**Hotel delivery robot: product brief**

**Who it is for**
- Hotel chains, through service-robot dealers. It takes food, drinks and parcels from reception to guest rooms at night, when staff are few.
- It drives itself, rides lifts, hands over the goods, and earns money from a rear advertising screen.

**What it must do**
- Carry two guests' orders, 7.5 kg each, locked separately. Each is 240 x 260 mm in plan, one 220 mm high and the other 160 mm.
- Drive at 1.2 m/s, and run 6 hours per charge at a 110 W average.
- Cross 8 degree ramps and 12 mm door sills when loaded.
- See people and furniture ahead and beside it, table edges included.
- Let staff reach the goods without power.

**Limits**
- Turn on the spot within a 600 mm circle; at most 1.1 m high and 75 kg empty.
- Emergency stop device to IEC 60947-5-5, with a stop from full speed within 0.5 m on level floor.
- No tipping at a 100 N push, 900 mm up, with the wheels blocked.
- Moving parts press a hand with 75 N at most.
- Half a litre of spilled drink stays out of the electrics.
- Indoors, 5 to 35 °C, carpet and tile, wiped daily.

**Must fit**
- Our charging dock: two contacts centred 69 and 93 mm above the floor, 29.2 V, 6 A, for a 25.6 V battery; infrared beacon 155 mm up.
- The chains' 21.5 inch portrait screen: 272 x 480 mm visible, VESA 100 mounting.

**Business**
- 2,000 a year.
- Works cost 3,000 US dollars, with tooling spread over three years.
- We assemble and test in house. Regional suppliers offer machining, castings, forgings, plastics, rubber, profiles, sheet work, springs, printed parts, electronics and looms.

The designer's answer:

**What the corridor asks for**

Loaded, the robot is 80 kg if I hold it to 65 kg empty. An 8 degree ramp then pulls back with 80 x 9.81 x sin 8° = 109 N. Stopping from 1.2 m/s in 0.5 m needs at least 1.44 m/s². The 100 N push at 900 mm is the case that sets the footprint.

Turning within 600 mm puts the driven wheels on the middle of a round base. With the axle 150 mm further back, a 256 mm radius would sweep 2 x 406 = 812 mm. Two driven wheels and passive castors also cost far less than four steered drives. I buy 140 mm hub motors with drive, encoder and brake inside. At 164 rpm they give 1.2 m/s. The ramp asks 109 / 2 x 0.07 = 3.8 N m of each; they are rated at 8.5, and their spring-applied brakes hold 6.

**Keeping the tyres down and the robot up**

Rigid wheels between castors would hang in the air at the foot of a ramp. With the nose on an 8 degree slope and the rearmost wheel on the level, the axle stands about 14 mm too high. So each wheel sits on a sprung arm with 20 mm of droop. The spring is squeezed from 90 to 61 mm at 8.5 N/mm, which is 247 N. Through levers of 108 and 180 mm that puts 148 N on the tyre, and the weight of wheel and arm brings it to about 187 N. The ramp then needs a friction of 109 / 374 = 0.29. The arms pivot about pins that lie along the way of travel, so driving and braking don't change the tyre load. One bent steel clevis carries both pivots and keeps the wheels parallel.

Four castors alone don't pass the push. A front castor that trails touches the floor 121 mm ahead of the axle. With the centre of mass an estimated 9 mm behind the axle, the robot tips at 638 x 130 / 900 = 92 N. A 100 mm omni wheel at 193 mm takes over in front and also meets a sill first. A 65 mm one at 212 mm, 1 mm clear of the floor, guards the rear. Sideways, the arm meets a buffer after 5 mm of bump, so the tyre at 212 mm stands firm instead of the castor at 130.

**Handing over two orders**

One hinged door over two shelves is the cheapest front, but it shows each guest the other's order. Two hinged doors cure that, yet each sweeps some 336 mm, and the guest must stoop and reach in over a floor only 380 mm up. Two powered drawers bring the goods out and need only the space in front. They cost slides and a drive each, and I accept that.

Each drawer is a moulded ABS bin on a bent steel carrier, on bought 300 mm full-extension slides. The bins are 300 x 335 mm at the floor, 250 and 180 mm deep. Screw bosses stand up in the floor and leave 272 mm between them. A 25 mm gearmotor turns a 17-tooth pinion of module 1.5 in a rack under the carrier. It gives 0.45 N m / 12.75 mm = 35 N. A loaded drawer of about 10.6 kg pulls with 14 N on the ramp, so there is room for friction. A current limit keeps the motor's push to 52 N. A belt would need a tensioner and an anchor at both ends; the rack needs two screws. Shims under the motor bracket set the mesh.

A solenoid latch rated at 1,500 N takes a tug, so the gearing doesn't. A Bowden cord behind the rear hatch pulls each latch open without current, and the drawer then slides by hand. The bins' floors are closed, with blind bosses for the screws from below.

**Structure and skin**

An 8 mm steel chassis plate carries the running gear. Six aluminium posts hold a 4 mm deck, and spacers above it a 4 mm floor plate. From there two side plates, a back plate and two shelves in 2 mm steel form the drawers' frame. At 2,000 a year I have these laser cut and bent: press tools for so many different sheets would weigh on the cost, and holes stay easy to change. The side plate and the suspension arm each serve both sides after half a turn.

The skin is a different sum. Formed sheet needs trimming and glued-on bosses for each shell. A moulding tool at, say, 20,000 dollars adds 3.3 dollars per shell over 6,000 robots, and bosses, lugs and rebates come with it. The base is white ABS in a front and a rear half; the body is PC-ABS. Walls are mostly 3 mm. Behind the bumper's ribbon switch, two steel bands welded to the chassis take the knock.

**Eyes, power and leads**

A lidar looks out of a slot 298 to 326 mm up, with over 240 degrees of view. It can't see a table top, so a small lidar in an ear on each side scans an upright plane, and a depth camera under the cap looks down at the floor ahead.

The battery is a 25.6 V, 30 Ah lithium iron phosphate pack, which the dock's 29.2 V suits. It holds 768 Wh, or 7.0 hours at 110 W. It sits low in the base and slides out through the front hatch. A reserve battery of 25.6 V and 0.5 Ah stands beside it on the chassis, and feeds nothing but the brakes' release. The stop button opens a contactor: the drives lose power and the brakes close, while the computers stay on. Its broad pad moves 4 mm on two guide pins and lands on a steel bracket, so a slap doesn't load the switch.

The hub leads drop through the chassis, pass between the clevis's eyes and cross close to the pivots, where they flex least. The main loom climbs the back of the frame. Nothing electric rides on the drawers.

**Putting it together**

I build upward: chassis, suspension and castors; power board; posts and deck; base shells; floor plate; then the frame with slides and drives. The head and the rear screen follow, then carriers, side shells and bins. Lidar and pack go in last through the front hatch, the way they come out for service.

**Check against the brief**

- Two orders, sizes: met. Between the bosses there is 272 mm of width, and the depths are 250 and 180 mm. With a drawer open, some 50 mm of the lower bin and 65 mm of the upper one stay under the body. Behind the front bosses that leaves about 270 and 256 mm, so an order goes in with its 260 mm side across.
- 7.5 kg per drawer and separate locks: provided; slides, latches and their fixings are to be tested under load.
- Speed: met, 1.2 m/s. Running time: met on paper, 7.0 hours when new. Six hours need 660 / 768 = 86% of that capacity; the pack's maker has to say how many charges keep it.
- Ramps: motors and brakes suffice. At the crest the arms reach their 5 mm bump stop and the robot rocks over its axle; to be tested. With the wheels 40 mm further out, as the push asks, the foot of the ramp takes 233 x 252 x tan 8° / 485 = 17 of the arms' 20 mm of droop; grip there is to be tested too.
- Sills: to be tested. To climb a square 12 mm edge from rest, a driven tyre needs a friction of 39 / 58 = 0.67. The rear castors, with some 240 N on them, ask more: 240 x 25 / 20.5 / 374 = 0.78, so even a dry sill may defeat it. So the controller takes sills with a run-up, at a speed the test has to find; failing that, the castors must grow.
- Sensing: to be tested, table edges above all.
- Lifts: not shown; the router's link to their controls has to be worked out.
- Access without power: not met yet for the goods. With the rear hatch's two screws out, the cords free the latches, but the lower front has only a 2 mm gap round it and needs a finger grip. The wheel brakes are different: they need current to release, and with the main pack alone a dead robot could block the way out in a fire. So the release button behind the rear flap also draws on the reserve battery, which holds both brakes open for 0.5 Ah / 0.8 A = 0.6 hours. The button has to be held while the robot is pushed; to be tested with a flat pack.
- Size: met. The rear frame's lower corners reach furthest out and turn in a circle of about 550 mm, and the wider base asked for under the push has to stay within 600; the height is 972 mm.
- Mass: 65 kg is the aim. The drawn pieces add up to about 68, and the ballast and the wider base may bring that up to 75; to be weighed.
- Stop: the brakes give 171 N, so 2.1 m/s² loaded and 0.34 m, or 171 / 90 = 1.9 m/s² and 0.38 m with ten kilograms more, if the tyres find a friction of 0.46. The time in which the contactor opens and the brakes close comes on top: it may be 0.12 / 1.2 = 0.1 s at most, which the hubs' maker has to confirm. Empty they give 2.6 m/s², and I estimate that the rear castors lift at 2.8. That margin is thin; the ballast asked for under the push widens it; to be tested.
- Stop device: the switch is to IEC 60947-5-5; switch and pad together are to be tested.
- Push: missed. Straight ahead or back, the robot stands about 118 N by statics, after the arms' droop is used up. Obliquely ahead it tips over the line from the front omni wheel to a castor, while the near tyre's spring still lifts: (638 x 152 - 172 x 66) / 900 = 95 N. Obliquely behind it is a few newtons less, once reversing has swung the rear castors inward. Ballast low in the base must bring both above 100 N: a kilogram adds about 9.81 x 152 / 900 = 1.7 N, and the 75 kg limit leaves room for ten at 65 kg, but for seven at most as the robot is drawn, less what the wider base weighs. At that limit, the loaded robot needs a friction of 90 x 9.81 x sin 8° / 374 = 0.33 on the ramp instead of 0.29. An open drawer is worse: 3.1 kg of drawer move 300 mm forward, and 7.5 kg of goods stand 113 mm ahead of the omni wheel. Across the slanting line that takes at least (30 x 300 + 74 x 113) x 0.87 / 900 = 17 N off the 95 N, as much as ten kilograms of ballast give. So all wheels must also move outward on a wider base: 40 mm put the tipping line some 37 mm further from the centre of mass, worth 711 x 37 / 900 = 29 N with one order aboard. Both amounts have to be worked out, and the push tested with a loaded drawer open.
- Pinch: the motor's 52 N and a loaded drawer's 14 N on the ramp make 66 of the 75 N allowed. The blow of a moving drawer isn't in that; to be tested with a loaded drawer, and its speed cut if need be.
- Spill: met inside the bins, where half a litre stands 5 mm deep and the lowest holes are over 40 mm up. To be tested on the cap: a drink spilled there can run into the speaker's holes, so a watertight membrane is taped in between them and the speaker. At most 20 mm of drink can stand on it, which is 0.2 kPa, and it is rated for 10; it may cost some loudness. Half a litre poured over the cap has to show that the seam round its edge keeps the drink off the electrics too.
- Indoor climate and daily wiping: to be tested on the finished skin. How warm the electrics get at 35 °C has still to be worked out. Grip and steering are to be tested on carpet and tile.
- Dock and screen: met. Contacts at 69 and 93 mm, receiver window centred at 154.5 mm, screen opening 272 x 480 mm, VESA 100 hanger.
- Cost: not costed; parts, labour and tooling have to be added up against the 3,000 dollars before release. Bought hub motors, passive castors, laser-cut sheet and parts shared between sides serve it.

The model that follows doesn't have the ballast, the wider base and the lower front's grip yet. All three must be in before I release it; the run-up over sills can be set during the tests.

design.py (build123d, millimetres) builds the pieces and their assembly, and ends with product, the parts list, where each made piece names the folder of its shop programs. Its other words: bodies: what moves as one, the first standing still; joins: how the copies of a body hold; joints: a tree, each at 0 in the pose drawn; stops: copies that meet at the end of a range; couples: gears, screws, belts and cables; rolls: how it runs on the floor; springs: their two ends; cables: drawn only; order: each copy with the way it comes from, and how far; show: about six seconds of the product at work; along: threaded on before the wire is fixed; carries: the load of its use; yearly: how many are made in a year; spec: the ratings, loads, sizes and flows of such a product; drives: what moves each axis; tools: tool points with their payload. Part 1 of 4:

FILE: design.py
"""Hotel delivery robot: round two-wheel base, two powered drawers, side lidars and a rear screen."""
import math
from functools import cache

from build123d import *


# ---------------------------------------------------------------- outer sizes
WALL, THIN, SEAM, DRAFT = 3, 2.5, 0.6, 0.6
DOOR_GAP, DOOR_LEAD = 2, 1.2  # running gap round a drawer front, and the lead-in on its inner edge
BASE_R, SKIRT_Z, CREASE_Z = 256, 25, 245
NECK_R, NECK_Z, RIM_R, RIM_Z = 240, 329, 238.5, 347
STRIPE_Z, STRIPE_H, STRIPE_DEEP = 44, 15, 2
TRAY_Z, SLOT_LOW, SLOT_HIGH, SLOT_END, SLOT_APEX = 288, 298, 326, 48, -150
SLOT_BLEND, RIM_BLEND, WINDOW_BEVEL = 2, 1.5, 1.2
BELT_Z, BELT_H = 649, 30
BELT_LOW, BELT_HIGH = BELT_Z - BELT_H / 2, BELT_Z + BELT_H / 2
WAIST, SHOULDER = (184, -190, 178), (203, -207, 187)  # half width, front, back
CROWN_R, FRONT_CORNER, REAR_CORNER = 1200, 28, 55
EDGE_LOW, EDGE_HIGH, PEAK_Y, CAP_BAND = 889, 953, 52, 6
PLATEAU_X, PLATEAU_FRONT, PLATEAU_BACK = 118, (-102, 932), (42, 972)
DOOR_X, SILL_X, BUCKLE_X = 168, 148, 60
FRONT_HATCH, REAR_HATCH, LEDGE = (88, 101, 305), (152, 107, 288), 7  # half width, bottom, top
FLAP, FLAP_NOTCH, POCKET_Y = (56, 301, 343), (18, 16), 226
DOCK_WINDOW, SOCKET_Z, CONTACT_Z, CONTACT = (73, 143, 166), 124, (69, 93), (46, 12)
STOP_PAD, STOP_Z, STOP_TRAVEL, PAD_FACE, PAD_BRIM, PAD_WAIST = (42, 349, 421), 385, 4, 239, THIN, 4
FRAME_X, FRAME_Y, FRAME_LOW, FRAME_TILT = 152.5, 171, 436, 4.4
REAR_SCREEN, REAR_SCREEN_AT = (272, 480), (0, 210.5, 693)
TOP_SCREEN = (210, 118)
EAR_Y, EAR_Z, EAR_R, EAR_OUT, EAR_TOP, EAR_KNEE, EAR_WALL, EAR_BLEND = -27, 826, 48, 49, 93, 42, 3.5, 4.5
EAR_SLOT = (18, 42, 21)  # from, to (out from the side), top
GRILLE_AT, DISH_AT, DISH_D = (100, 85), (-55, 92), 62
CARD_PAD = (132, 178, -72, -8)

# ---------------------------------------------------------------- running gear
WHEEL_R, WHEEL_W, WHEEL_X = 70, 44, 212
AXLE_D, AXLE_FLATS, AXLE_BORE = 16, 12, 7.5
CHASSIS_R, CHASSIS_Z, CHASSIS_T = 247.5, 84, 8
CHASSIS_TOP = CHASSIS_Z + CHASSIS_T
PLATE, THICK, LEAD_IN = 3, 4, 0.5
BAND_Z, BAND_ARC, BAND_WINDOW, BUMPER_LEAD_X = 37, 132, (14, 58), 84  # window: degrees, bottom
BAND_FLANK = 62  # its top where it spans a wheel bay
CASTER_AT, CASTER_R, CASTER_TRAIL, CASTER_PITCH, CASTER_PLATE = (130, 141), 32.5, 20, 40, 2.5
# The nose wheel runs on the floor: it climbs a sill first, and keeps the rear castors down to 2.8 m/s2, more than the brakes give
NOSE_Y, NOSE_R, NOSE_W, NOSE_PITCH, NOSE_SLOT = -193, 50, 34, (64, 28), (40, 80)
# The anti-tip wheel runs just clear behind; both are omni wheels, so the robot still steers at the foot of a ramp
TIP_Y, TIP_GAP, TIP_W, TIP_PITCH, ROLLERS = 212, 1, 24, (CASTER_PITCH, 28), 8
# The arms swing about axes along the way of travel, so that driving and braking leave the tyres' load as it is
PIVOT_X, PIVOT_Z, PIVOT_D = 32, 52, 12
# 20 mm of droop keeps the grip at the foot of a 10 degree ramp; after 5 mm of bump the outer wheel stands firm against a side push
ARM_DROOP, ARM_BUMP = 6.4, 1.5
ARM_W, ARM_WEB, ARM_Z, EYE_R, CLAMP_X = 116, (54, 157), WHEEL_R + AXLE_FLATS / 2, 15, 135
ARM_TOP = ARM_Z + THICK
CLEVIS_W = ARM_W + 2 * THICK + 2.8  # two bush flanges, and 0.8 for the bends' scatter
CLAMP_HOLES = [(x, y) for x in (-7.5, 7.5) for y in (-14.5, 14.5)]
DOWEL_D, DOWELS = 8, [(0, -40), (0, 40)]
DOWEL_SLOT = (DOWEL_D + 2, DOWEL_D + 0.05)  # length, and width within 0.02, of the clevis's slot for the rear ISO 2338 dowel
SPRING_AT, SPRING_D, SPRING_WIRE, SPRING_COILS, SPRING_FITTED, SPRING_FREE = (140, -36), 26, 3, 8, 61, 90  # 8.5 N/mm: 187 N under each tyre, 125 N at full droop
BRIDGE_Z, BRIDGE_SPAN, BRIDGE_W = ARM_TOP + SPRING_FITTED, 132, 32
BRIDGE_HOLES = [(SPRING_AT[0], s * (BRIDGE_SPAN / 2 + 19)) for s in (1, -1)]
BUFFER_D, BUFFER_H, ROD_D, ROD_LENGTH = 18, 10, 8, 40

# ---------------------------------------------------------------- base structure and electrics
SHEET = 2
DECK_R, DECK_TOP, FLOOR_R, FLOOR_TOP = 240, 285, 232, 337
DECK_EAR = (245, 100)  # radius and half length of the ears that back the shells' flanks
FIN_X, FIN_T, FIN_LAP, FIN_PLAY, FIN_LEVELS, FIN_STAGGER = 245, 1.8, 14, 0.2, (91, 136, 181, 226), 11
DECK_Z, FLOOR_Z, POST_D = DECK_TOP - THICK, FLOOR_TOP - THICK, 14
BATTERY, BATTERY_Y, BATTERY_PAD, BATTERY_PLAY = (150, 220, 118), -46, 4, 1
BATTERY_FRONT, BATTERY_BACK = BATTERY_Y - BATTERY[1] / 2, BATTERY_Y + BATTERY[1] / 2
SKIRT_STANDOFF, BOARD_STANDOFF, SILL_STANDOFF, CAP_STANDOFF, CRADLE_STANDOFF = 50, 10, 12, 60, 15
CRADLE_Z = CHASSIS_TOP + CRADLE_STANDOFF  # the pack slides out level, over the front hatch's sill
BATTERY_Z = CRADLE_Z + SHEET
STAY_Y, STAY_X, STAY_Z, RETAINER_TABS = BATTERY_FRONT + 26, 22, 246, (30, 50)
SKIRT_LUG_Z, LUG_HALF = CHASSIS_Z - SKIRT_STANDOFF - WALL, 7
RAIL_X, RAIL_Y, HATCH_SCREW, TONGUE_X, TONGUE_W = 80, 220, (73, 270), 45, 20
CORD_X, CORD_D, CORD_BEND, PULL_BUSH = 112, 2.5, 40, 12
PULLS = [(CORD_X, y) for y in (142, 184)]  # they hang under the deck behind the rear hatch, and unlatch the lower and the upper drawer by hand
LIDAR_Y, LIDAR_D, LIDAR_PITCH = -193, 64, (40, 28)
COMPUTER_AT, CONTACTOR_AT, FAN_AT = (0, 15), (0, 150), (-125, 125)
POWER_BOARD, POWER_AT = (150, 90), (0, 165)
MOTION_BOARD, MOTION_AT = (110, 70), (0, 108)
DRAWER_BOARD, DRAWER_AT = (120, 70), (-20, 60)
POWER_PLUGS = {"battery": (-52, -28), "reserve": (-64, -14), "contactor": (8, -28), "right motor": (66, -14), "left motor": (52, -14),
               "switch": (-20, 8), "converter 1": (14, 8), "converter 2": (34, 8), "computer": (54, 8),
               "contacts": (-66, 22), "socket": (-54, 22), "head": (-42, 22), "motion": (-18, 22), "left signals": (6, 22), "right signals": (21, 22),
               "left chopper": (42, 22), "right chopper": (54, 22), "left resistor": (42, 35), "right resistor": (54, 35),
               "front bumper": (-50, 36), "rear bumper": (-40, 36), "front glow": (-30, 36), "rear glow": (-20, 36), "dock": (-8, 36), "gauge": (4, 36), "release": (16, 36), "auxiliary": (29, 36)}
MOTION_PLUGS = {"power": (18, 24), "loom": (-16, 26), "coil": (-48, 14), "fan": (-48, 2), "stop": (48, 12),
                "motor": (-20, -26), "lock": (34, -26), "open": (2, -26)}
DRAWER_PLUGS = {"loom": (-16, 26), "motor": (-20, -26), "lock": (34, -26), "open": (2, -26),
                "right side": (52, 0), "right front": (52, -14), "right ear": (52, 14), "left side": (-52, 0), "left front": (-52, -14), "left ear": (-52, 14)}
BOARD_T, GROMMET_D, SMALL_GROMMET_D, SPACER_H = 1.6, 26, 14, FLOOR_Z - DECK_TOP
ROD_TOP = BRIDGE_Z - SPACER_H

# ---------------------------------------------------------------- frame and drawers
SIDE_X, SIDE_Y, BACK_X, BACK_Y, FRAME_TOP = 170, 146, 140, 172, 885
BAY_PITCH, TOP_SHELF, SHELF_FRONT = 300, 867, -172
MID_SHELF = FLOOR_TOP + BAY_PITCH
CARRIER_Z, CARRIER_SIDES, SLIDE_T, SLIDE_H, SLIDE_L, STROKE = 375, (-165, 155), 12.7, 27, 300, 300
CARRIER_X, SLIDE_Z, BIN_Z = SIDE_X - SLIDE_T, CARRIER_Z + 20, CARRIER_Z + SHEET
PAD_T, OVERTRAVEL = 5, 2  # a shut drawer rests on its buffers; the bolt drops this far before, and the slides end this far behind
CARRIER_BACK, CARRIER_FLANGE, BAR_X, BAR_W = BACK_Y - PAD_T, 22, 55, 20
BIN_FLOOR, BIN_Y, BAY_HEIGHTS = (300, 335), -6, (250, 180)
MODULE, TEETH, BACKLASH, PINION_W = 1.5, 17, 0.3, 8
MESH_PLAY, SHIM = 0.4, 1  # the pinion is set this far under tight mesh with a shim of 0.5, 1 or 1.5
RACK_X, RACK_W, RACK_H, RACK_ENDS, RACK_GAPS = -128, 10, 8, (-176, 163), (-2, 65)  # beside a slide, where the carrier hardly sags
PINION_Y, PINION_Z = -154.5, CARRIER_Z - RACK_H + MODULE - MODULE * TEETH / 2 - MESH_PLAY
MOTOR_X, MOTOR_D, MOTOR_PITCH, MOTOR_SHAFT, MOTOR_FOOT = RACK_X + 9, 25, 17, 4, (52, -13, 28)  # foot: length, front, back
LOCK_X, LOCK_ENDS, LOCK_PIN, LOCK_TRAVEL = 114, (-161, -121), (107, -143), 8.5
STOP_Y, STOP_DEPTH, GUIDE_X, GUIDE_D, GUIDE_L, GUIDE_BUSH = 211, 38, 27, 6, 50, (10, 20, 14, 2)  # bush: outside, length, flange, its thickness
PAD_RIM, TAIL_Z = STOP_Y + STOP_TRAVEL, (STOP_PAD[2] + FRAME_LOW) / 2
SCREEN_PC_AT, ROUTER_AT = (-50, 70), (75, 70)
CAMERA, CAMERA_AT, CAMERA_TILT = (71, 14, 11), (0, -197.6, 881.6), 35  # it sees the floor from 0.4 m ahead of the bumper
PANE_T, PANE_SEAT, CAMERA_GAP, GASKET_T, GASKET_WINDOW = 2, (38, 60), 1, 1.5, (23, 18, 8, 2)  # window: pitch, width, height, corner
STRAP_X, STRAP_W, STRAP_PAD, STRAP_SQUEEZED = 92, 20, (30, 3), 2  # pad: length, free thickness
STRAP_FEET = [(-109, 906), (46.5, 958)]  # y, z
PILOT, BOSS_D, BIN_BOSS = 2.8, 7.5, 11  # for 3.5 mm thread-forming screws
INSERT_BOSS = (10, 5.6, 8)  # outside, bore and depth, for M4 heat-set inserts that are 6.3 over the knurl
CLEAR, CLOSE = {3: 3.4, 4: 4.5, 5: 5.5, 6: 6.6}, {3.5: 3.8, 4: 4.2}
SHRINK_HOLE, TRAY_CUP = 5, (6.6, 4.4)  # M4 clearance that takes up the tray's and the rim's shrinkage; outer and inner radius of the tray's screw cups
CLINCH, STANDOFF_HOLE = {3: 4.2, 4: 5.4}, {3: 4.2, 4: 7.1}  # holes for self-clinching nuts and standoffs
ACCESS_D = 12  # a straight driver's way through a plate

X, Y, Z = Vector(1, 0, 0), Vector(0, 1, 0), Vector(0, 0, 1)
SIDES = (1, -1)
BAYS = (0, BAY_PITCH)
UP = (Align.CENTER, Align.CENTER, Align.MIN)
DOWN = (Align.CENTER, Align.CENTER, Align.MAX)


# ---------------------------------------------------------------- hole patterns
def both(*points):
    """The points and their mirror images across the robot's middle."""
    return [(s * p[0], *p[1:]) for s in SIDES for p in points]


def grid(centre, across, along):
    return [(centre[0] + s * across / 2, centre[1] + t * along / 2) for s in SIDES for t in SIDES]


def round_the_front(radius, *angles):
    return both(*[(radius * math.sin(math.radians(a)), -radius * math.cos(math.radians(a))) for a in angles])


def turned_back(points):
    return [(x, -y) for x, y in points]


def half_turned(points):
    """The points, and where they lie after half a turn about z."""
    return [(s * x, s * y) for s in SIDES for x, y in points]


def board_holes(size, centre=(0, 0)):
    return grid(centre, size[0] - 10, size[1] - 10)


CASTERS = grid((0, 0), 2 * CASTER_AT[0], 2 * CASTER_AT[1])
CASTER_HOLES = [p for c in CASTERS for p in grid(c, CASTER_PITCH, CASTER_PITCH)]
TIP_HOLES = grid((0, NOSE_Y), *NOSE_PITCH) + grid((0, TIP_Y), *TIP_PITCH)
CLEVIS_SCREWS, BRIDGE_SCREWS, RODS = grid((0, 0), 2 * PIVOT_X, 80), half_turned(BRIDGE_HOLES), half_turned([SPRING_AT])
POSTS = both((168, -135), (168, 135), (89, -90))
SPACERS = both((45, -60), (130, 62), (85, 140))
SKIRT_LUGS, DECK_LUGS = round_the_front(228, 10) + round_the_front(240, 62), round_the_front(226, 28, 60)
SKIRT_SCREWS, DECK_SCREWS = SKIRT_LUGS + turned_back(SKIRT_LUGS), DECK_LUGS + turned_back(DECK_LUGS)
RETAINER_SCREWS, STAY_SCREWS, CRADLE_SCREWS = both((12, STAY_Z)), both((12, STAY_Y + 16)), both((89, BATTERY_FRONT + 26), (89, BATTERY_BACK - 26))
RESISTORS = both((135, 135))
RESISTOR_SCREWS = [(x, y + s * 31) for x, y in RESISTORS for s in SIDES]
RAIL_HOLES = both((55, 14 - RAIL_Y))
RAIL_SCREWS = RAIL_HOLES + turned_back(RAIL_HOLES)
LIDAR_SCREWS = grid((0, LIDAR_Y), *LIDAR_PITCH)
CONVERTERS = both((145, -25))
COMPUTER_HOLES, CONVERTER_HOLES, CONTACTOR_HOLES = grid((0, 0), 144, 90), both((37, 0)), both((29, 0))
FAN_PITCH, BOX_PITCH, FLANGE = 50, 56, 4
UNDER_DECK_SCREWS = [(x + u, y + v) for (x, y), pattern in ((COMPUTER_AT, COMPUTER_HOLES), *[(p, CONVERTER_HOLES) for p in CONVERTERS], (CONTACTOR_AT, CONTACTOR_HOLES)) for u, v in pattern]
FAN_SCREWS = grid(FAN_AT, FAN_PITCH, FAN_PITCH)
RESERVE_AT, RESERVE_HOLES = (-138, -146), both((38, 0))
RESERVE_SCREWS = [(RESERVE_AT[0], RESERVE_AT[1] + u) for u, _ in RESERVE_HOLES]
HUB_GROMMET, SKIRT_GROMMETS, DECK_GROMMETS, FLOOR_GROMMETS = (0, 96), half_turned([(-BUMPER_LEAD_X, -210)]), both((55, 177)), both((85, 192))
TRAY_SCREWS = both((30, -106), (205, 42))
RIM_SCREWS = both((95, -52), (200, 38), (136, -160))
SILL_SCREWS = round_the_front(221, 22)
SIDE_FEET, BACK_FEET = [(SIDE_X - 22, y) for y in (-120, 0, 120)], [(x, BACK_Y - 14) for x in (-105, 0, 105)]
STOP_FEET, GUIDES = both((16, STOP_Y - 18)), both((GUIDE_X, STOP_Z))
SHELL_PINS, SHELL_PIN_D = [(182, -125), (214, 55), (70, 210)], 6
MOTOR_FEET, LOCK_SCREWS = [(MOTOR_X + x, PINION_Y + 20) for x in (14, 44)], [(LOCK_X + s * 20, sum(LOCK_ENDS) / 2) for s in SIDES]
LIMIT_AT = (BAR_X, CARRIER_BACK + 3 - STROKE)  # under a bar of the carrier, whose end bares it when the drawer is open
LIMIT_SCREWS = [(BAR_X + s * 12, LIMIT_AT[1]) for s in SIDES]
SHELF_LEVELS = (BELT_Z, TOP_SHELF + 11)
SHELF_SIDE_Y, SHELF_BACK_X, SLIDE_HOLES, RUNNER_HOLES = (-124, 124), (-50, 50), (-130, 0, 130), (-105, 105)
LOWER_BOSSES = [(s * 112, z) for s in SIDES for z in (465, 595)]
UPPER_BOSSES = [(s * 112, z) for s in SIDES for z in (745, 845)]
BELT_BOSSES, OVAL_BOSSES = [(s * 106, BELT_Z + 7) for s in SIDES], both((24, BELT_Z))
DOOR_BOSSES = (both((105, 425), (105, 555)), both((90, 730), (105, 830)))  # where a front stands far enough from its bin for the screws' tips
BIN_SCREWS = both((140, -130), (140, 30), (BAR_X, -164))  # the last pair hangs the carrier's front edge on the bin's front wall
RACK_SCREWS = [(RACK_X, RACK_ENDS[0] + 6), (RACK_X, RACK_ENDS[1] - 6)]
CAP_FRONT_BOSSES, CAP_REAR_BOSSES = both((112, -150)), both((145, 120))
HEAD_SCREWS, CAMERA_HOLES = [(x + s * BOX_PITCH / 2, y) for x, y in (SCREEN_PC_AT, ROUTER_AT) for s in SIDES], both((22.5, 0))
HANGER_SCREWS, VESA = both((45, 607), (45, 781)), grid((0, 0), 100, 100)
FRAME_SCREW, FRAME_FOOT_X = (199, 457), 126
FRAME_FEET = both((FRAME_FOOT_X, FRAME_SCREW[1]))
EAR_BOSSES, EAR_LIDAR_HOLES, EAR_CABLE = [(-34, 37), (34, 50)], [(-13, -13), (13, 13)], (0, 45)
BACK_GROMMETS, SIDE_GROMMETS, CORD_GROMMETS = [(-85, MID_SHELF + 22), (CORD_X, MID_SHELF + 8)], [(0, BELT_Z + 20)], [(CORD_X, PULLS[0][1] - 4.5), PULLS[1]]
STRAP_SEATS = both(*[(STRAP_X, *foot) for foot in STRAP_FEET])


# ---------------------------------------------------------------- modelling helpers
def tan(degrees):
    return math.tan(math.radians(degrees))


def at(point, way=Z):
    """A place whose z axis points along way."""
    return Plane(point, z_dir=way).location


def block(x0, x1, y0, y1, z0, z1):
    return Solid.make_box(abs(x1 - x0), abs(y1 - y0), abs(z1 - z0), Plane((min(x0, x1), min(y0, y1), min(z0, z1))))


def rounded(points):
    """A face through corners (u, v) or (u, v, radius)."""
    corners, ends, edges = [Vector(*p[:2]) for p in points], [], []
    for k, p in enumerate(points):
        here, radius = corners[k], p[2] if len(p) > 2 else 0
        a, b = (corners[k - 1] - here).normalized(), (corners[(k + 1) % len(points)] - here).normalized()
        half = math.acos(max(-1, min(1, a.dot(b)))) / 2
        leg = radius / math.tan(half)
        ends.append((here + a * leg, here + (a + b).normalized() * (radius / math.sin(half) - radius) if radius else None, here + b * leg))
    for k, (start, middle, end) in enumerate(ends):
        if (start - ends[k - 1][2]).length > 1e-6:
            edges.append(Edge.make_line(ends[k - 1][2], start))
        if middle is not None:
            edges.append(Edge.make_three_point_arc(start, middle, end))
    face = Face(Wire(edges))
    return face if face.normal_at().Z > 0 else -face


def symmetric(half):
    """A face from the corners of its right half, listed from bottom to top."""
    return rounded([*half, *[(-p[0], *p[1:]) for p in reversed(half) if p[0]]])


def oblong(u0, u1, v0, v1, radius=0):
    return rounded([(u0, v0, radius), (u1, v0, radius), (u1, v1, radius), (u0, v1, radius)])


def panel(size, radius, grow=0):
    half, low, high = size
    return oblong(-half - grow, half + grow, low - grow, high + grow, radius + grow)


def grown(face, by):
    return Face(face.outer_wire().offset_2d(by)) if by else face


def along_x(face, x0, x1):
    """The face, read as (y, z), drawn out from x0 to x1."""
    return Solid.extrude(Plane.YZ.offset(x0) * face, X * (x1 - x0))


def along_y(face, y0, y1):
    """The face, read as (x, z), drawn out from y0 to y1."""
    return Solid.extrude(Plane.XZ.offset(-y0) * face, Y * (y1 - y0))


def along_z(face, z0, z1):
    return Solid.extrude(Pos(0, 0, z0) * face, Z * (z1 - z0))


def ruled(*faces):
    """A loft with straight rulings, whose flat sides are true planes."""
    body = Solid.make_loft([f.outer_wire() if isinstance(f, Face) else f for f in faces], ruled=True)
    level = lambda f: all(f.normal_at(u, v).cross(f.normal_at()).length < 1e-7 for u, v in ((0, 0), (0.3, 1), (1, 0.6)))
    body = Solid(Shell([Face(f.outer_wire()) if f.geom_type != GeomType.PLANE and level(f) else f for f in body.faces()]))
    return body.fix() if body.volume > 0 else Solid(body.wrapped.Reversed())


def tapered_y(size, radius, y0, y1, grow=0, draft=1):
    """A panel outline drawn from y0 to y1, growing by the draft."""
    return ruled(Plane.XZ.offset(-y0) * panel(size, radius, grow), Plane.XZ.offset(-y1) * panel(size, radius, grow + abs(y1 - y0) * tan(draft)))


def spun(points):
    """The (r, z) outline turned about z; its seam lies at +x."""
    return Solid.revolve(Plane.XZ * rounded(points), 360, Axis.Z)


def rod(point, way, d, length):
    return Solid.make_cylinder(d / 2, length, Plane(point, z_dir=way))


def boss(point, way, length, d=BOSS_D, bore=PILOT, straight=0):
    """A drafted, cored boss that grows from its seat at point; its bore may start straight, for an insert."""
    body = spun([(0, 0), (d / 2, 0), (d / 2 + length * tan(DRAFT), length), (0, length)])
    if bore:
        body -= spun([(0, -1), (bore / 2, -1), (bore / 2, straight), (bore / 2 - (length - straight) * tan(DRAFT), length), (0, length)])
    return body.moved(at(point, way))


def folded(line, thickness):
    """The section of a sheet folded along this middle line, with an inside radius of one thickness."""
    points = [Vector(*p) for p in line]
    ways = [(b - a).normalized() for a, b in zip(points, points[1:])]
    lefts, flanks = [Vector(-w.Y, w.X) for w in ways], []
    for side in SIDES:
        flank = [(*tuple(points[0] + lefts[0] * side * thickness / 2)[:2], 0)]
        for k in range(1, len(points) - 1):
            mitre = (lefts[k - 1] + lefts[k]) / (1 + lefts[k - 1].dot(lefts[k]))
            inside = ways[k - 1].cross(ways[k]).Z * side > 0
            flank.append((*tuple(points[k] + mitre * side * thickness / 2)[:2], thickness * (1 if inside else 2)))
        flanks.append(flank + [(*tuple(points[-1] + lefts[-1] * side * thickness / 2)[:2], 0)])
    return rounded(flanks[0] + flanks[1][::-1])


def holes(points, d, z, depth=6):
    return [rod((*p, z - depth), Z, d, 2 * depth) for p in points]


def holes_x(points, d, x, depth=6):
    return [rod((x - depth, *p), X, d, 2 * depth) for p in points]


def lead_ins(points, d, y):
    """Chamfers at the mouths of holes along y through two walls, whose outer faces lie at y and -y."""
    return [Solid.make_cone(d / 2 + LEAD_IN, d / 2 - LEAD_IN, 2 * LEAD_IN, Plane((p[0], s * y, p[1]), z_dir=Y * -s)) for p in points for s in SIDES]


def holes_y(points, d, y, depth=6):
    return [rod((p[0], y - depth, p[1]), Y, d, 2 * depth) for p in points]


def cut(*tools):
    """Takes the tools, or lists of them, off the piece that is being built."""
    add([s for t in tools for s in (t if isinstance(t, list) else t.solids())], mode=Mode.SUBTRACT)


def mirrored(shape):
    with BuildPart() as part:
        add(shape)
        mirror(about=Plane.YZ, mode=Mode.REPLACE)
    return part.part


# ---------------------------------------------------------------- the skin
def base_radius(z):
    return BASE_R + (NECK_R - BASE_R) * max(z - CREASE_Z, 0) / (NECK_Z - CREASE_Z)


@cache
def base_skin(inset=0, low=0, high=400):
    """The drum of the base, with the groove for the bumper strip."""
    r, ease = BASE_R - inset, 0.8 * inset
    below, above = STRIPE_Z - STRIPE_H / 2 - ease, STRIPE_Z + STRIPE_H / 2 + ease
    top = NECK_R + (RIM_R - NECK_R) * (high - NECK_Z) / (RIM_Z - NECK_Z)
    return spun([(0, low), (r, low), (r, below - 1), (r - STRIPE_DEEP, below), (r - STRIPE_DEEP, above), (r, above + 1),
                 (r, CREASE_Z), (NECK_R - inset, NECK_Z), (top - inset, high), (0, high)])


def body_sizes(z):
    k = (z - BELT_HIGH) / (EDGE_HIGH - BELT_HIGH)
    return [a + (b - a) * k for a, b in zip(WAIST, SHOULDER)]


def plan_points(z, inset):
    """The right half of the upper body's plan: front middle, front corner (3), rear corner (3)."""
    half, front, back = body_sizes(z)
    turn = math.asin((half - FRONT_CORNER) / (CROWN_R - FRONT_CORNER))
    fore = Vector(half - FRONT_CORNER, front + CROWN_R - (CROWN_R - FRONT_CORNER) * math.cos(turn))
    aft = Vector(half - REAR_CORNER, back - REAR_CORNER)
    spoke = lambda a, r: Vector(math.sin(a), -math.cos(a)) * (r - inset)
    return [Vector(0, front + inset), *[fore + spoke(a, FRONT_CORNER) for a in (turn, turn / 2 + math.pi / 4, math.pi / 2)],
            *[aft + spoke(math.radians(a), REAR_CORNER) for a in (90, 135, 180)]]


def ring(nose, runs):
    """A closed wire from the nose and the right half's lines (2 points) and arcs (3 points)."""
    flip = lambda p: Vector(-p.X, p.Y, p.Z)
    first, last = runs[0][0], runs[-1][-1]
    front = [flip(first), first] if nose is None else [flip(first), nose, first]
    loop = [front, *runs, [last, flip(last)], *[[flip(p) for p in reversed(run)] for run in reversed(runs)]]
    return Wire([Edge.make_line(*run) if len(run) == 2 else Edge.make_three_point_arc(*run) for run in loop])


def plan(z, inset=0, level=None):
    p = [q + Z * (z if level is None else level) for q in plan_points(z, inset)]
    return ring(p[0], [p[1:4], p[3:5], p[4:7]])


@cache
def upper_skin(inset=0):
    return ruled(plan(605, inset), plan(1005, inset))


@cache
def belt_skin(inset=0):
    return Solid.extrude(Face(plan(BELT_HIGH, inset + 1, 585)), Z * 130)


@cache
def lower_skin(inset=0):
    """Straight rulings from the round rim up to the belt's rounded rectangle."""
    def samples(by):
        p = plan_points(BELT_HIGH, by)
        runs = [(Edge.make_three_point_arc(Vector(-p[1].X, p[1].Y), p[0], p[1]), (0.6, 0.72, 0.82, 0.9, 0.96)),
                (Edge.make_three_point_arc(*p[1:4]), (0, 0.25, 0.5, 0.75)), (Edge.make_line(p[3], p[4]), (0, 0.05, 0.15, 0.3, 0.5, 0.7, 0.85, 0.94)),
                (Edge.make_three_point_arc(*p[4:7]), (0, 0.25, 0.5, 0.75)), (Edge.make_line(p[6], Vector(0, p[6].Y)), (0, 0.15, 0.4, 0.7))]
        right = [edge.position_at(t) for edge, steps in runs for t in steps]
        return [Vector(0, p[6].Y), *[Vector(-q.X, q.Y) for q in reversed(right)], p[0], *right]
    turns = [-math.pi] + [math.atan2(p.X, -p.Y) for p in samples(0)[1:]]
    pairs = [(Vector(math.sin(a), -math.cos(a)) * (RIM_R - 0.5 - inset), p) for a, p in zip(turns, samples(inset))]
    section = lambda z: Wire([Edge.make_spline([a + (b - a) * ((z - RIM_Z) / (BELT_LOW - RIM_Z)) + Z * z for a, b in pairs], periodic=True, parameters=turns + [math.pi])])
    return ruled(section(RIM_Z - 45), section(BELT_LOW + 30))


EDGE_KNEE = plan_points(EDGE_LOW, 0)[3].Y
EDGE_SLOPE = (EDGE_HIGH - EDGE_LOW) / (PEAK_Y - EDGE_KNEE)


def under_edge(lift=0, low=600):
    """All that lies below the cap's edge line."""
    return along_x(rounded([(-300, low), (300, low), (300, EDGE_HIGH + lift), (PEAK_Y, EDGE_HIGH + lift), (EDGE_KNEE, EDGE_LOW + lift), (-300, EDGE_LOW + lift)]), -300, 300)


def plateau_z(y):
    return PLATEAU_FRONT[1] + (y - PLATEAU_FRONT[0]) * (PLATEAU_BACK[1] - PLATEAU_FRONT[1]) / (PLATEAU_BACK[0] - PLATEAU_FRONT[0])


@cache
def cap_skin(inset=0):
    """Facets from the cap's edge up to the sloping plateau, over a drafted skirt."""
    def edge(fore_in, aft_in, fore_z, aft_z):
        a, b = [p + Z * fore_z for p in plan_points(EDGE_LOW, fore_in)], [p + Z * aft_z for p in plan_points(EDGE_HIGH, aft_in)]
        peak = Vector(b[4].X, PEAK_Y, aft_z)
        return ring(a[0], [a[1:4], [a[3], peak], [peak, b[4]], b[4:7]])
    foot, band, lip = EDGE_LOW - 60 - inset, CAP_BAND - 1.2 * inset, inset - 0.8
    x, y0, y1 = PLATEAU_X, PLATEAU_FRONT[0], PLATEAU_BACK[0]
    p = [Vector(u, v, plateau_z(v) - 1.05 * inset) for u, v in ((x - 5, y0), (x - 1.5, y0 + 1.5), (x, y0 + 5), (x, y1 - 6), (x - 1.5, y1 - 2.5), (x - 3.5, y1 - 0.8), (x - 6, y1))]
    return ruled(edge(lip - 1.5, lip - 2.8, foot, foot), edge(lip, lip, EDGE_LOW + band, EDGE_HIGH + band), ring(None, [p[0:3], p[2:4], p[3:5], p[4:7]]))


def cap_z(point, inset=0):
    return max(p.Z for p, _ in cap_skin(inset).find_intersection_points(Axis((*point, 0), (0, 0, 1))))


def buckle_outline():
    return symmetric([(0, BELT_LOW - 11, 75), (BUCKLE_X, BELT_LOW), (BUCKLE_X, BELT_HIGH), (0, BELT_HIGH + 11, 75)])


def oval_outline():
    return symmetric([(0, BELT_Z - 22.5, 60), (43, BELT_Z - 10, 8), (43, BELT_Z + 10, 8), (0, BELT_Z + 22.5, 60)])


def upper_door_outline():
    return symmetric([(DOOR_X, BELT_LOW - 20), (DOOR_X, 860, 8), (67, 882, 4), (54, 862, 10), (0, 875, 90)])


def lower_door_outline():
    return symmetric([(85, 359, 200), (DOOR_X, 371, 9), (DOOR_X, BELT_HIGH + 20)])


SIDE_LEAN = math.atan2(SHOULDER[0] - WAIST[0], EDGE_HIGH - BELT_HIGH)
SIDE_OUT = Vector(math.cos(SIDE_LEAN), 0, -math.sin(SIDE_LEAN))
EAR_PLANE = Plane((body_sizes(EAR_Z)[0], EAR_Y, EAR_Z), x_dir=Y, z_dir=SIDE_OUT)
EAR_FALL = (EAR_TOP - EAR_KNEE) / EAR_OUT
EAR_LENS_PLANE = Plane((3, EAR_TOP + 3 * EDGE_SLOPE - 22 * EAR_FALL, 22), x_dir=(1, EDGE_SLOPE, 0), z_dir=(-EDGE_SLOPE, 1, EAR_FALL))
REAR_PLANE = Plane(REAR_SCREEN_AT, x_dir=-X, z_dir=(0, 1, tan(FRAME_TILT)))
TOP_MIDDLE = (PLATEAU_FRONT[0] + PLATEAU_BACK[0]) / 2
TOP_PLANE = Plane((0, TOP_MIDDLE, plateau_z(TOP_MIDDLE)), x_dir=X, z_dir=(0, plateau_z(0) - plateau_z(1), 1))
MONITOR_T = 11
CAMERA_PLANE = Plane(CAMERA_AT, x_dir=X, z_dir=(0, -1, -tan(CAMERA_TILT)))
CAMERA_TAB = CAMERA_PLANE.offset(-CAMERA_GAP - CAMERA[2] - SHEET)
PAD_PLANE = Plane((0, PAD_FACE, STOP_Z), x_dir=X, z_dir=(0, 1, 0.14))
TOUCH_PLANE, TOUCH_T = TOP_PLANE.offset(-1.05 * WALL * TOP_PLANE.z_dir.Z), 6


@cache
def ear_skin(inset=0):
    """The ear in its own plane: a flared U under a sloping top with a round knee, blended where they meet."""
    def u_shape(out, half, low):
        half, low = half - inset, low + inset
        return Pos(0, 0, out) * rounded([(-half, low, half - 3), (half, low, half - 3), (half, 160), (-half, 160)])
    walls = ruled(u_shape(-30, EAR_R + 16, -EAR_R - 10), u_shape(1.5, EAR_R + 14, -EAR_R - 8), u_shape(5, EAR_R + 9, -EAR_R - 5),
                  u_shape(13, EAR_R + 5, -EAR_R - 3), u_shape(EAR_OUT + 5, EAR_R - 0.6, -EAR_R + 0.4))
    top, out = EAR_TOP - inset * math.hypot(1, EAR_FALL, EDGE_SLOPE), EAR_OUT - inset
    side = rounded([(-150, -28), (top + 28 * EAR_FALL, -28), (top - out * EAR_FALL, out, 20 - inset), (-150, out)])
    body = (walls & Solid.extrude(Pos(-80, -80 * EDGE_SLOPE) * (Plane.YZ * side), Vector(160, 160 * EDGE_SLOPE, 0))).solid()
    edges = [edge for f in body.faces() if f.normal_at().Z > 0.1 and abs(f.normal_at().dot(Vector(1, EDGE_SLOPE))) < 1e-4 and f.center().Y > -30 for edge in f.edges()]
    return body.fillet(EAR_BLEND - inset, [edge for edge in edges if edges.count(edge) == 1 and edge.center().Z > -27])


def ear_slot(wedge=1):
    """The slot that the side lidar looks through, round the ear's lower half."""
    near, far, top = EAR_SLOT
    widen = 130 * tan(wedge)
    return along_x(rounded([(top - 130, near - widen), (top, near + 0.5, 4), (top, far - 1, 4), (top - 130, far - 1 + widen)]), -110, 110)


def ear_lens_outline():
    return rounded([(-42, 3, 2), (39, 11, 2), (39, -9, 2), (-42, -17, 2)])


@cache
def frame_skin(inset=0):
    size = (FRAME_X, FRAME_LOW, EDGE_HIGH - SEAM / 2)
    walls = tapered_y(size, 12, FRAME_Y - 30, FRAME_Y + 80, 30 * tan(DRAFT) - inset, -DRAFT)
    return walls.split(REAR_PLANE.offset(-inset), Keep.BOTTOM)


def pad_hollow(inset=0):
    return tapered_y(STOP_PAD, 13, PAD_RIM - 1, PAD_FACE + 16, inset - PAD_WAIST - 2, -DRAFT).split(PAD_PLANE.offset(inset - THIN), Keep.BOTTOM)


def bin_skin(height, inset=0):
    def section(z):
        grow = THIN - inset + (z - BIN_Z - THIN) * tan(DRAFT)
        return Pos(0, BIN_Y, z) * oblong(-BIN_FLOOR[0] / 2 - grow, BIN_FLOOR[0] / 2 + grow, -BIN_FLOOR[1] / 2 - grow, BIN_FLOOR[1] / 2 + grow, 18 + grow)
    body = ruled(section(BIN_Z + inset), section(BIN_Z + THIN + height))
    return body.fillet(5 - inset, body.faces().sort_by(Axis.Z)[0].edges())


def bin_front(z):
    """Where the lower bin's front wall stands at this height, outside."""
    return BIN_Y - BIN_FLOOR[1] / 2 - THIN - (z - BIN_Z - THIN) * tan(DRAFT)


def behind_slot(by):
    """The plan of all that lies behind the V-shaped back wall of the lidar slot."""
    rise = (SLOT_END - SLOT_APEX) / NECK_R
    apex = SLOT_APEX + by * math.hypot(1, rise)
    return rounded([(0, apex, 40 - by), (300, apex + 300 * rise), (300, 300), (-300, 300), (-300, apex + 300 * rise)])


def slot_end(grow=0):
    radius = (SLOT_HIGH - SLOT_LOW) / 2 - 1
    return along_x(grown(rounded([(-40, SLOT_LOW - 1), (SLOT_END, SLOT_LOW, radius), (SLOT_END, SLOT_HIGH, radius), (-40, SLOT_HIGH + 1)]), grow), -300, 300)


# ---------------------------------------------------------------- base shells
def lugs(points, z, way, skin=base_skin):
    """Drafted screw lugs that run out to the shell along the mould's pull."""
    def lug(x, y):
        side = rounded([(y + way * run, z + (-run * tan(DRAFT), WALL - 0.04 + run * tan(DRAFT))[top]) for run, top in ((-20, 0), (90, 0), (90, 1), (-20, 1))])
        outline = rounded([(x - 8, y - way * LUG_HALF, 5), (x + 8, y - way * LUG_HALF, 5), (x + 9, y + way * 80), (x - 9, y + way * 80)])
        return along_z(outline, z - 2, z + WALL + 2) & along_x(side, x - 10, x + 10) & skin(WALL / 2)
    return [lug(x, y) for x, y in points]


def seam_fins(way):
    """Ribs that run on behind the other half; the two halves' ribs alternate, so that a push on either moves both"""
    root, tip, wall = way * 70, -way * FIN_LAP, BASE_R - WALL - FIN_PLAY
    outline = rounded([(FIN_X - 70 * tan(DRAFT), root), (BASE_R, root), (BASE_R, way * SEAM / 2), (wall, way * SEAM / 2), (wall - 0.15, 0.6 * tip), (wall - 3, tip), (FIN_X + FIN_LAP * tan(DRAFT), tip)])
    side = rounded([(y, s * (FIN_T / 2 + way * y * tan(DRAFT))) for y, s in ((root, -1), (tip, -1), (tip, 1), (root, 1))])
    fin = along_z(outline, -WALL, WALL) & along_x(side, 0, 300) & rod((0, 0, -WALL), Z, 2 * BASE_R - WALL, 2 * WALL)
    return [f.moved(Pos(0, 0, z + way * FIN_STAGGER)) for f in (fin, fin.mirror(Plane.YZ)) for z in FIN_LEVELS]


def ledge(size, radius, way):
    return (base_skin(WALL / 2) - base_skin(2 * WALL - 0.4)) & tapered_y(size, radius, way * 150, way * 270, 0.5, 1)


def rebate(size, radius, way):
    return tapered_y(size, radius, way * 150, way * 270, -1.2, 1) - base_skin(WALL)


def hatch_panel(size, radius, way):
    return (base_skin() - base_skin(WALL - 0.2)) & tapered_y(size, radius, way * 150, way * 270, -1.2 - SEAM, 1)


def tongue_block(size, way, low, high, grow=0, draft=0, reach=270):
    """The places of a hatch's two tongues, between these heights above its lower edge."""
    def section(x, y, less):
        return Plane.XZ.offset(-way * y) * oblong(x - TONGUE_W / 2 - grow + less, x + TONGUE_W / 2 + grow - less, size[1] + low + less, size[1] + high - less)
    return [ruled(section(x, 240, 0), section(x, reach, (reach - 240) * tan(draft))) for x in (TONGUE_X, -TONGUE_X)]


def tongues(size, way):
    """They hook behind the shell, under the hatch's lower edge"""
    roots = [b & (base_skin(2) - base_skin(2 * WALL + 1)) for b in tongue_block(size, way, -0.3, 2.2)]
    return roots + [b & (base_skin(2 * WALL - 0.2) - base_skin(2 * WALL + 2.2)) for b in tongue_block(size, way, -6, 2.2)]


def contact_outline(z, grow=0):
    return panel((CONTACT[0] / 2, z - CONTACT[1] / 2, z + CONTACT[1] / 2), 5, grow)


CONTACT_Y, CONTACT_STUDS = BASE_R - 1.2, [(x, z) for z in CONTACT_Z for x in (-14, 14)]
SWITCH_Z = (FLAP[1] + FLAP[2]) / 2
MAIN_SWITCH_X, RELEASE_X, MAGNETS, MAGNET_Y = 14, -18, both((40, SWITCH_Z)), POCKET_Y - 1


def make_front_shell():
    with BuildPart() as part:
        add(base_skin(0, SKIRT_Z) - base_skin(WALL))
        add(ledge(FRONT_HATCH, 9, -1))
        add(lugs(SKIRT_LUGS, SKIRT_LUG_Z, -1) + lugs(DECK_LUGS, DECK_Z - WALL, -1))
        add(block(-300, 300, -300, -SEAM / 2, SKIRT_Z, TRAY_Z), mode=Mode.INTERSECT)
        add(seam_fins(-1))
        cut(rebate(FRONT_HATCH, 9, -1), along_y(panel((*FRONT_HATCH[:2], TRAY_Z), 9, -LEDGE), -270, -150))
        cut(holes_y([(-BUMPER_LEAD_X, STRIPE_Z)], 5, -BASE_R, 20), tongue_block(FRONT_HATCH, -1, -0.55, 12, 1))  # for the bumper's lead and the hatch's tongues
        cut(holes(SKIRT_LUGS, CLEAR[4], SKIRT_LUG_Z, 4), holes(DECK_LUGS, CLEAR[4], DECK_Z))
    return part.part


def make_rear_shell():
    with BuildPart() as part:
        add(base_skin(0, SKIRT_Z) - base_skin(WALL))
        add([ledge(REAR_HATCH, 20, 1), ledge(FLAP, 8, 1)])
        add(tapered_y(FLAP, 8, POCKET_Y - THIN, 270, -1.5) & base_skin(WALL / 2))  # switch pocket
        add(lugs(turned_back(SKIRT_LUGS), SKIRT_LUG_Z, 1) + lugs(turned_back(DECK_LUGS), DECK_Z - WALL, 1))
        add([along_y(contact_outline(z, 1), CONTACT_Y - WALL, CONTACT_Y - 1) for z in CONTACT_Z])
        add(block(-300, 300, SEAM / 2, 300, SKIRT_Z, RIM_Z), mode=Mode.INTERSECT)
        add(seam_fins(1))
        cut(rebate(REAR_HATCH, 20, 1), along_y(panel((*REAR_HATCH[:2], DECK_Z - WALL - 1 + LEDGE), 20, -LEDGE), 150, 270))  # the ledge's top carries two lugs
        cut(rebate(FLAP, 8, 1), tapered_y(FLAP, 8, POCKET_Y, 270, -1.5 - THIN), slot_end())
        off_axis = lambda edge: math.hypot(edge.center().X, edge.center().Y)
        on_cone = [edge for edge in part.edges() if abs(off_axis(edge) - base_radius(edge.center().Z)) < 0.01]
        fillet([edge for edge in on_cone if SEAM < edge.center().Y < SLOT_END + 1 and edge.center().Z > TRAY_Z], SLOT_BLEND)
        fillet(max(part.edges().group_by(Axis.Z)[-1].filter_by(GeomType.CIRCLE), key=off_axis), RIM_BLEND)
        cut([along_y(contact_outline(z, 0.3), CONTACT_Y, 270) for z in CONTACT_Z], holes_y(CONTACT_STUDS, CLEAR[3], CONTACT_Y))
        cut(along_y(oblong(MAIN_SWITCH_X - 9.6, MAIN_SWITCH_X + 9.6, SWITCH_Z - 6.45, SWITCH_Z + 6.45), POCKET_Y - 5, POCKET_Y + 1), holes_y([(RELEASE_X, SWITCH_Z)], 8.2, POCKET_Y))
        cut([rod((x, MAGNET_Y, z), Y, 6.1, 2) for x, z in MAGNETS], holes_y([(BUMPER_LEAD_X, STRIPE_Z)], 5, BASE_R, 20))  # seats for magnets and a hole for the bumper's lead
        cut(tongue_block(REAR_HATCH, 1, -0.55, 12, 1), holes_y(both(HATCH_SCREW), 20, RAIL_Y + 18, 12))  # for the hatch's tongues and screw cups
        cut(holes(turned_back(SKIRT_LUGS), CLEAR[4], SKIRT_LUG_Z, 4), holes(turned_back(DECK_LUGS), CLEAR[4], DECK_Z))
    return part.part


def hatch_cups(way):
    return [Solid.make_cone(5.4, 6, 30, Plane((x, way * RAIL_Y, z), z_dir=Y * way)) & base_skin(1) for x, z in both(HATCH_SCREW)]


def hatch_counterbores(way, inset=0):
    return [Solid.make_cone(3.3 + inset, 3.9 + inset, 30, Plane((x, way * (RAIL_Y + THIN - inset), z), z_dir=Y * way)) for x, z in both(HATCH_SCREW)]


def make_front_hatch():
    """The battery door."""
    with BuildPart() as part:
        add(hatch_panel(FRONT_HATCH, 9, -1) & block(-300, 300, -300, 0, 0, TRAY_Z))
        add(hatch_cups(-1))
        add(tongues(FRONT_HATCH, -1))
        cut(hatch_counterbores(-1), holes_y(both(HATCH_SCREW), CLEAR[3], -RAIL_Y))
    return part.part

def make_rear_hatch():
    with BuildPart() as part:
        add(hatch_panel(REAR_HATCH, 20, 1))
        add(hatch_cups(1))
        add(tongues(REAR_HATCH, 1))
        add(rod((0, BASE_R - 3.3, SOCKET_Z), Y, 15, 2))
        cut(hatch_counterbores(1), holes_y(both(HATCH_SCREW), CLEAR[3], RAIL_Y))
        cut(along_y(panel(DOCK_WINDOW, 4), 200, 270), holes_y([(0, SOCKET_Z)], 8.2, BASE_R), rod((0, BASE_R - 0.8, SOCKET_Z), Y, 13, 2))
    return part.part


def make_dock_window():
    with BuildPart() as part:
        add((base_skin(0.4) - base_skin(WALL)) & along_y(panel(DOCK_WINDOW, 4, -0.25), 200, 270))
        add((base_skin(WALL - 0.2) - base_skin(WALL + 1.2)) & along_y(panel(DOCK_WINDOW, 4, 4), 200, 270))  # glue flange
    return part.part


def make_switch_flap():
    with BuildPart() as part:
        add(hatch_panel(FLAP, 8, 1))
        add([boss((x, MAGNET_Y + 6, z), Y, 15, 7, 3) & base_skin(1) for x, z in MAGNETS])  # magnet posts
        cut(along_y(oblong(-FLAP_NOTCH[0], FLAP_NOTCH[0], FLAP[1] - 9, FLAP[1] + FLAP_NOTCH[1], 7), 200, 270))  # finger notch, 12 clear above the pocket's floor
    return part.part


def tray_skin(inset=0):
    lip = base_radius(TRAY_Z + 2.5) - inset
    return spun([(0, TRAY_Z - 30), (lip + 0.6, TRAY_Z - 30), (lip, TRAY_Z + 2.5 - inset / 3), (base_radius(SLOT_LOW - inset) - inset, SLOT_LOW - inset, 6 - inset), (0, SLOT_LOW - inset)])


def make_lidar_tray():
    """The slot's lower lip, floor and back wall."""
    with BuildPart() as part:
        add((tray_skin() - tray_skin(WALL)) & block(-300, 300, -300, 300, TRAY_Z + SEAM, 400))
        cut(block(-300, 300, -SEAM / 2, 300, 0, 400) - rod((0, 0, 0), Z, 2 * (base_radius(SLOT_LOW) - WALL - 0.5), 400))
        cut(along_z(behind_slot(26), 0, 400))
        wall = ruled(Pos(0, 0, SLOT_LOW - 1) * behind_slot(0), Pos(0, 0, SLOT_HIGH - 0.3) * behind_slot(0.4)) - ruled(Pos(0, 0, SLOT_LOW - 2) * behind_slot(2.4), Pos(0, 0, SLOT_HIGH) * behind_slot(2))
        add(wall & base_skin(WALL + 0.8))
        cup, well = TRAY_CUP
        add([Solid.make_cone(cup, cup + 0.2, SLOT_LOW - 1 - DECK_TOP, Plane((*p, DECK_TOP))) for p in TRAY_SCREWS])
        cut([Solid.make_cone(well, well + 0.2, 12, Plane((*p, DECK_TOP + WALL))) for p in TRAY_SCREWS], holes(TRAY_SCREWS, SHRINK_HOLE, DECK_TOP))
        cut(holes([(0, LIDAR_Y)], LIDAR_D + 2, SLOT_LOW))
    return part.part


RIM_INSIDE = RIM_R - WALL + 0.3


def make_body_rim():
    """The slot's ceiling and the white rim over it."""
    with BuildPart() as part:
        revolve(Plane.XZ * rounded([(0, SLOT_HIGH), (NECK_R + 0.2, SLOT_HIGH, 2.5), (RIM_R, RIM_Z, RIM_BLEND), (RIM_INSIDE + 0.3, RIM_Z), (RIM_INSIDE, NECK_Z, 1), (0, NECK_Z)]), Axis.Z)
        cut(block(-300, 300, -SEAM / 2, 300, 0, 400) - rod((0, 0, 0), Z, 2 * (RIM_INSIDE - 1.3), 400), along_z(behind_slot(26), 0, 400))
        add([boss((*p, FLOOR_Z), -Z, FLOOR_Z - NECK_Z + 1, 9, 0) for p in RIM_SCREWS])
        cut(holes(RIM_SCREWS, SHRINK_HOLE, NECK_Z))
    return part.part


def make_bumper_strip():
    """Half of the blue ring: a ribbon switch in a rubber cover."""
    with BuildPart() as part:
        low, high = STRIPE_Z - STRIPE_H / 2 + 0.2, STRIPE_Z + STRIPE_H / 2 - 0.2
        revolve(Plane.XZ * rounded([(BASE_R - STRIPE_DEEP, low), (BASE_R + 1, low, 1), (BASE_R + 1, high, 1), (BASE_R - STRIPE_DEEP, high)]), Axis.Z)
        split(bisect_by=Plane.XZ.offset(1))
    return part.part


# ---------------------------------------------------------------- body shells
def frame_bosses(points, skin):
    return [boss((SIDE_X + SHEET, y, z), X, 60) & skin(WALL / 2) for y, z in points]


def fork_lugs():
    """They slide over pins in the floor plate, and hold a lower shell's foot"""
    def fork(x, y):
        out, half = math.copysign(1, y), SHELL_PIN_D / 2 + 0.2
        side = rounded([(x + run, FLOOR_TOP + SILL_STANDOFF + s * (1.1 + run * tan(DRAFT))) for run, s in ((-8, -1), (60, -1), (60, 1), (-8, 1))])
        outline = rounded([(x - 8, y - out * 8), (x + 60, y - out * 9), (x + 60, y + out * 70), (x - 8, y + out * 70), (x - 8, y + out * (half + 1.5)), (x - 4, y + out * half),
                           (x + half, y + out * half, 3), (x + half, y - out * half, 3), (x - 4, y - out * half), (x - 8, y - out * (half + 1.5))])
        return along_z(outline, FLOOR_TOP, FLOOR_TOP + 2 * SILL_STANDOFF) & along_y(side, -300, 300) & lower_skin(WALL / 2)
    return [fork(x, y) for x, y in SHELL_PINS]


def tail_rib():
    """Props a lower shell's tail, over the stop pad, on the stop bracket"""
    side = rounded([(x, TAIL_Z + s * (0.7 + x * tan(DRAFT))) for x, s in ((SEAM / 2, -1), (80, -1), (80, 1), (SEAM / 2, 1))])
    outline = rounded([(0, STOP_Y + 0.7), (80, STOP_Y + 0.7 - 80 * tan(DRAFT)), (80, BASE_R), (0, BASE_R)])
    return along_z(outline, TAIL_Z - WALL, TAIL_Z + WALL) & along_y(side, 0, 300) & lower_skin(WALL / 2)


def lower_shell_openings():
    """The other half, the drawer, the sill, the rear frame and the stop pad."""
    return [block(-300, SEAM / 2, -300, 300, 300, 720), along_y(grown(lower_door_outline(), DOOR_GAP / 2), -300, -50), block(-1, SILL_X + SEAM / 2, -300, -50, 300, 400),
            along_y(panel((FRAME_X, FRAME_LOW, 720), 12, SEAM), 50, 300), along_y(panel((STOP_PAD[0], 300, STOP_PAD[2]), 13, DOOR_GAP - PAD_WAIST), 50, 300)]


def upper_shell_openings():
    """The camera's notch, the rear frame and the drawer."""
    return [block(-300, 66, -300, 0, 600, 1030), block(-300, FRAME_X + SEAM, 0, 300, 600, 1030), along_y(grown(upper_door_outline(), DOOR_GAP / 2), -300, -50)]


def belt_openings():
    return [block(-300, SEAM / 2, -300, 0, 575, 725), block(-300, FRAME_X + SEAM, 0, 300, 575, 725), along_y(grown(oval_outline(), 0.3), -300, -50)]


def make_right_lower_shell():
    with BuildPart() as part:
        add(lower_skin() & block(-1, 300, -300, 300, RIM_Z + SEAM, BELT_LOW - SEAM / 2))
        cut(lower_skin(WALL))
        cut(lower_shell_openings())
        add(frame_bosses(LOWER_BOSSES, lower_skin))
        add([*fork_lugs(), tail_rib()])
    return part.part


def ear_holes():
    return [EAR_PLANE.location * h for h in holes(EAR_BOSSES, CLEAR[4], 0) + holes(EAR_LIDAR_HOLES, CLEAR[3], 0) + holes([EAR_CABLE], 14, 0)]


def make_right_upper_shell():
    with BuildPart() as part:
        add(upper_skin() & under_edge(-SEAM / 2, BELT_HIGH + SEAM / 2))
        cut(upper_skin(WALL))
        cut(upper_shell_openings())
        add(frame_bosses(UPPER_BOSSES, upper_skin))
        cut(ear_holes())
    return part.part


def make_left_lower_shell():
    return mirrored(make_right_lower_shell())


def make_left_upper_shell():
    return mirrored(make_right_upper_shell())


def make_sill():
    """The strip under the lower drawer front."""
    with BuildPart() as part:
        add(lower_skin() & block(SEAM / 2 - SILL_X, SILL_X - SEAM / 2, -300, -50, RIM_Z + SEAM, 400))
        cut(lower_skin(WALL), along_y(grown(lower_door_outline(), DOOR_GAP / 2), -300, -50))
        add(lugs(SILL_SCREWS, FLOOR_TOP + SILL_STANDOFF, -1, lower_skin))
        cut(holes(SILL_SCREWS, CLEAR[4], FLOOR_TOP + SILL_STANDOFF))
    return part.part


def door(outline, skin, trim, bay):
    with BuildPart() as part:
        add(skin() & along_y(grown(outline, -DOOR_GAP / 2), -300, -50))
        cut(skin(WALL), trim, along_y(grown(buckle_outline(), DOOR_GAP), -300, -50))
        chamfer(max((f for f in part.faces() if f.normal_at().Y > 0.5), key=lambda f: f.area).edges(), DOOR_LEAD)
        add([boss((x, bin_front(z - BAYS[bay]), z), -Y, 60) & skin(WALL / 2) for x, z in DOOR_BOSSES[bay]])
    return part.part


def make_lower_front():
    return door(lower_door_outline(), lower_skin, block(-300, 300, -300, 0, BELT_LOW - DOOR_GAP, 700), 0)


def make_upper_front():
    return door(upper_door_outline(), upper_skin, block(-300, 300, -300, 0, 600, BELT_HIGH + DOOR_GAP), 1)


def make_right_belt_lens():
    low, high = BELT_LOW + SEAM / 2, BELT_HIGH - SEAM / 2
    with BuildPart() as part:
        face = symmetric([(0, BELT_LOW - 11, 75), (BUCKLE_X, low), (200, low), (200, high), (BUCKLE_X, high), (0, BELT_HIGH + 11, 75)])
        add((belt_skin() - belt_skin(WALL)) & along_y(face, -300, 300))
        cut(belt_openings())
        for edge, s in ((low, 1), (high, -1)):  # bevelled edges give the draft
            cut(block(BUCKLE_X, 300, -300, 300, edge - s * 0.1, edge + s * 0.9) - ruled(plan(BELT_HIGH, WALL + 2, edge - s * 0.2), plan(BELT_HIGH, 0, edge + s * 0.95)))
        add(frame_bosses(BELT_BOSSES, belt_skin))
    return part.part


def make_left_belt_lens():
    return mirrored(make_right_belt_lens())


def make_oval():
    with BuildPart() as part:
        add((belt_skin(0.3) - belt_skin(WALL + 0.5)) & along_y(oval_outline(), -300, -50))
        add((belt_skin(WALL) - belt_skin(WALL + 2)) & along_y(grown(buckle_outline(), -1), -300, -50))  # the belt's ends are taped to this flange
        cut(belt_skin(WALL) & along_y(grown(oval_outline(), -2), -300, -50))
        add([boss((x, SHELF_FRONT, z), -Y, 30) & belt_skin(WALL / 2) for x, z in OVAL_BOSSES])
    return part.part


def make_right_ear():
    with BuildPart() as part:
        add(ear_skin() & block(-100, 100, -100, 150, 0, 100))
        cut(ear_skin(EAR_WALL), ear_slot())
        add([boss((*p, 0), Z, 50, *INSERT_BOSS) & ear_skin(EAR_WALL / 2) for p in EAR_BOSSES])
        cut(Solid.extrude(Pos(0, 0, -8) * (EAR_LENS_PLANE * grown(ear_lens_outline(), -3)), Z * 16))
    return part.part


def make_left_ear():
    return mirrored(make_right_ear())


def make_ear_lens():
    with BuildPart() as part:
        extrude(ear_lens_outline(), 0.5, both=True)
    return part.part


def seat_z(point, reach):
    """A level seat just under the cap's lowest point within reach."""
    return round(min(cap_z((point[0] + reach * u, point[1] + reach * v), WALL) for u, v in ((1, 0), (0, 1), (-1, 0), (0, -1)))) - 3


SPEAKER_D, MEMBRANE_T = 56, 0.5
SPEAKER_Z, DISH_Z = seat_z(GRILLE_AT, SPEAKER_D / 2), seat_z(DISH_AT, DISH_D / 2)
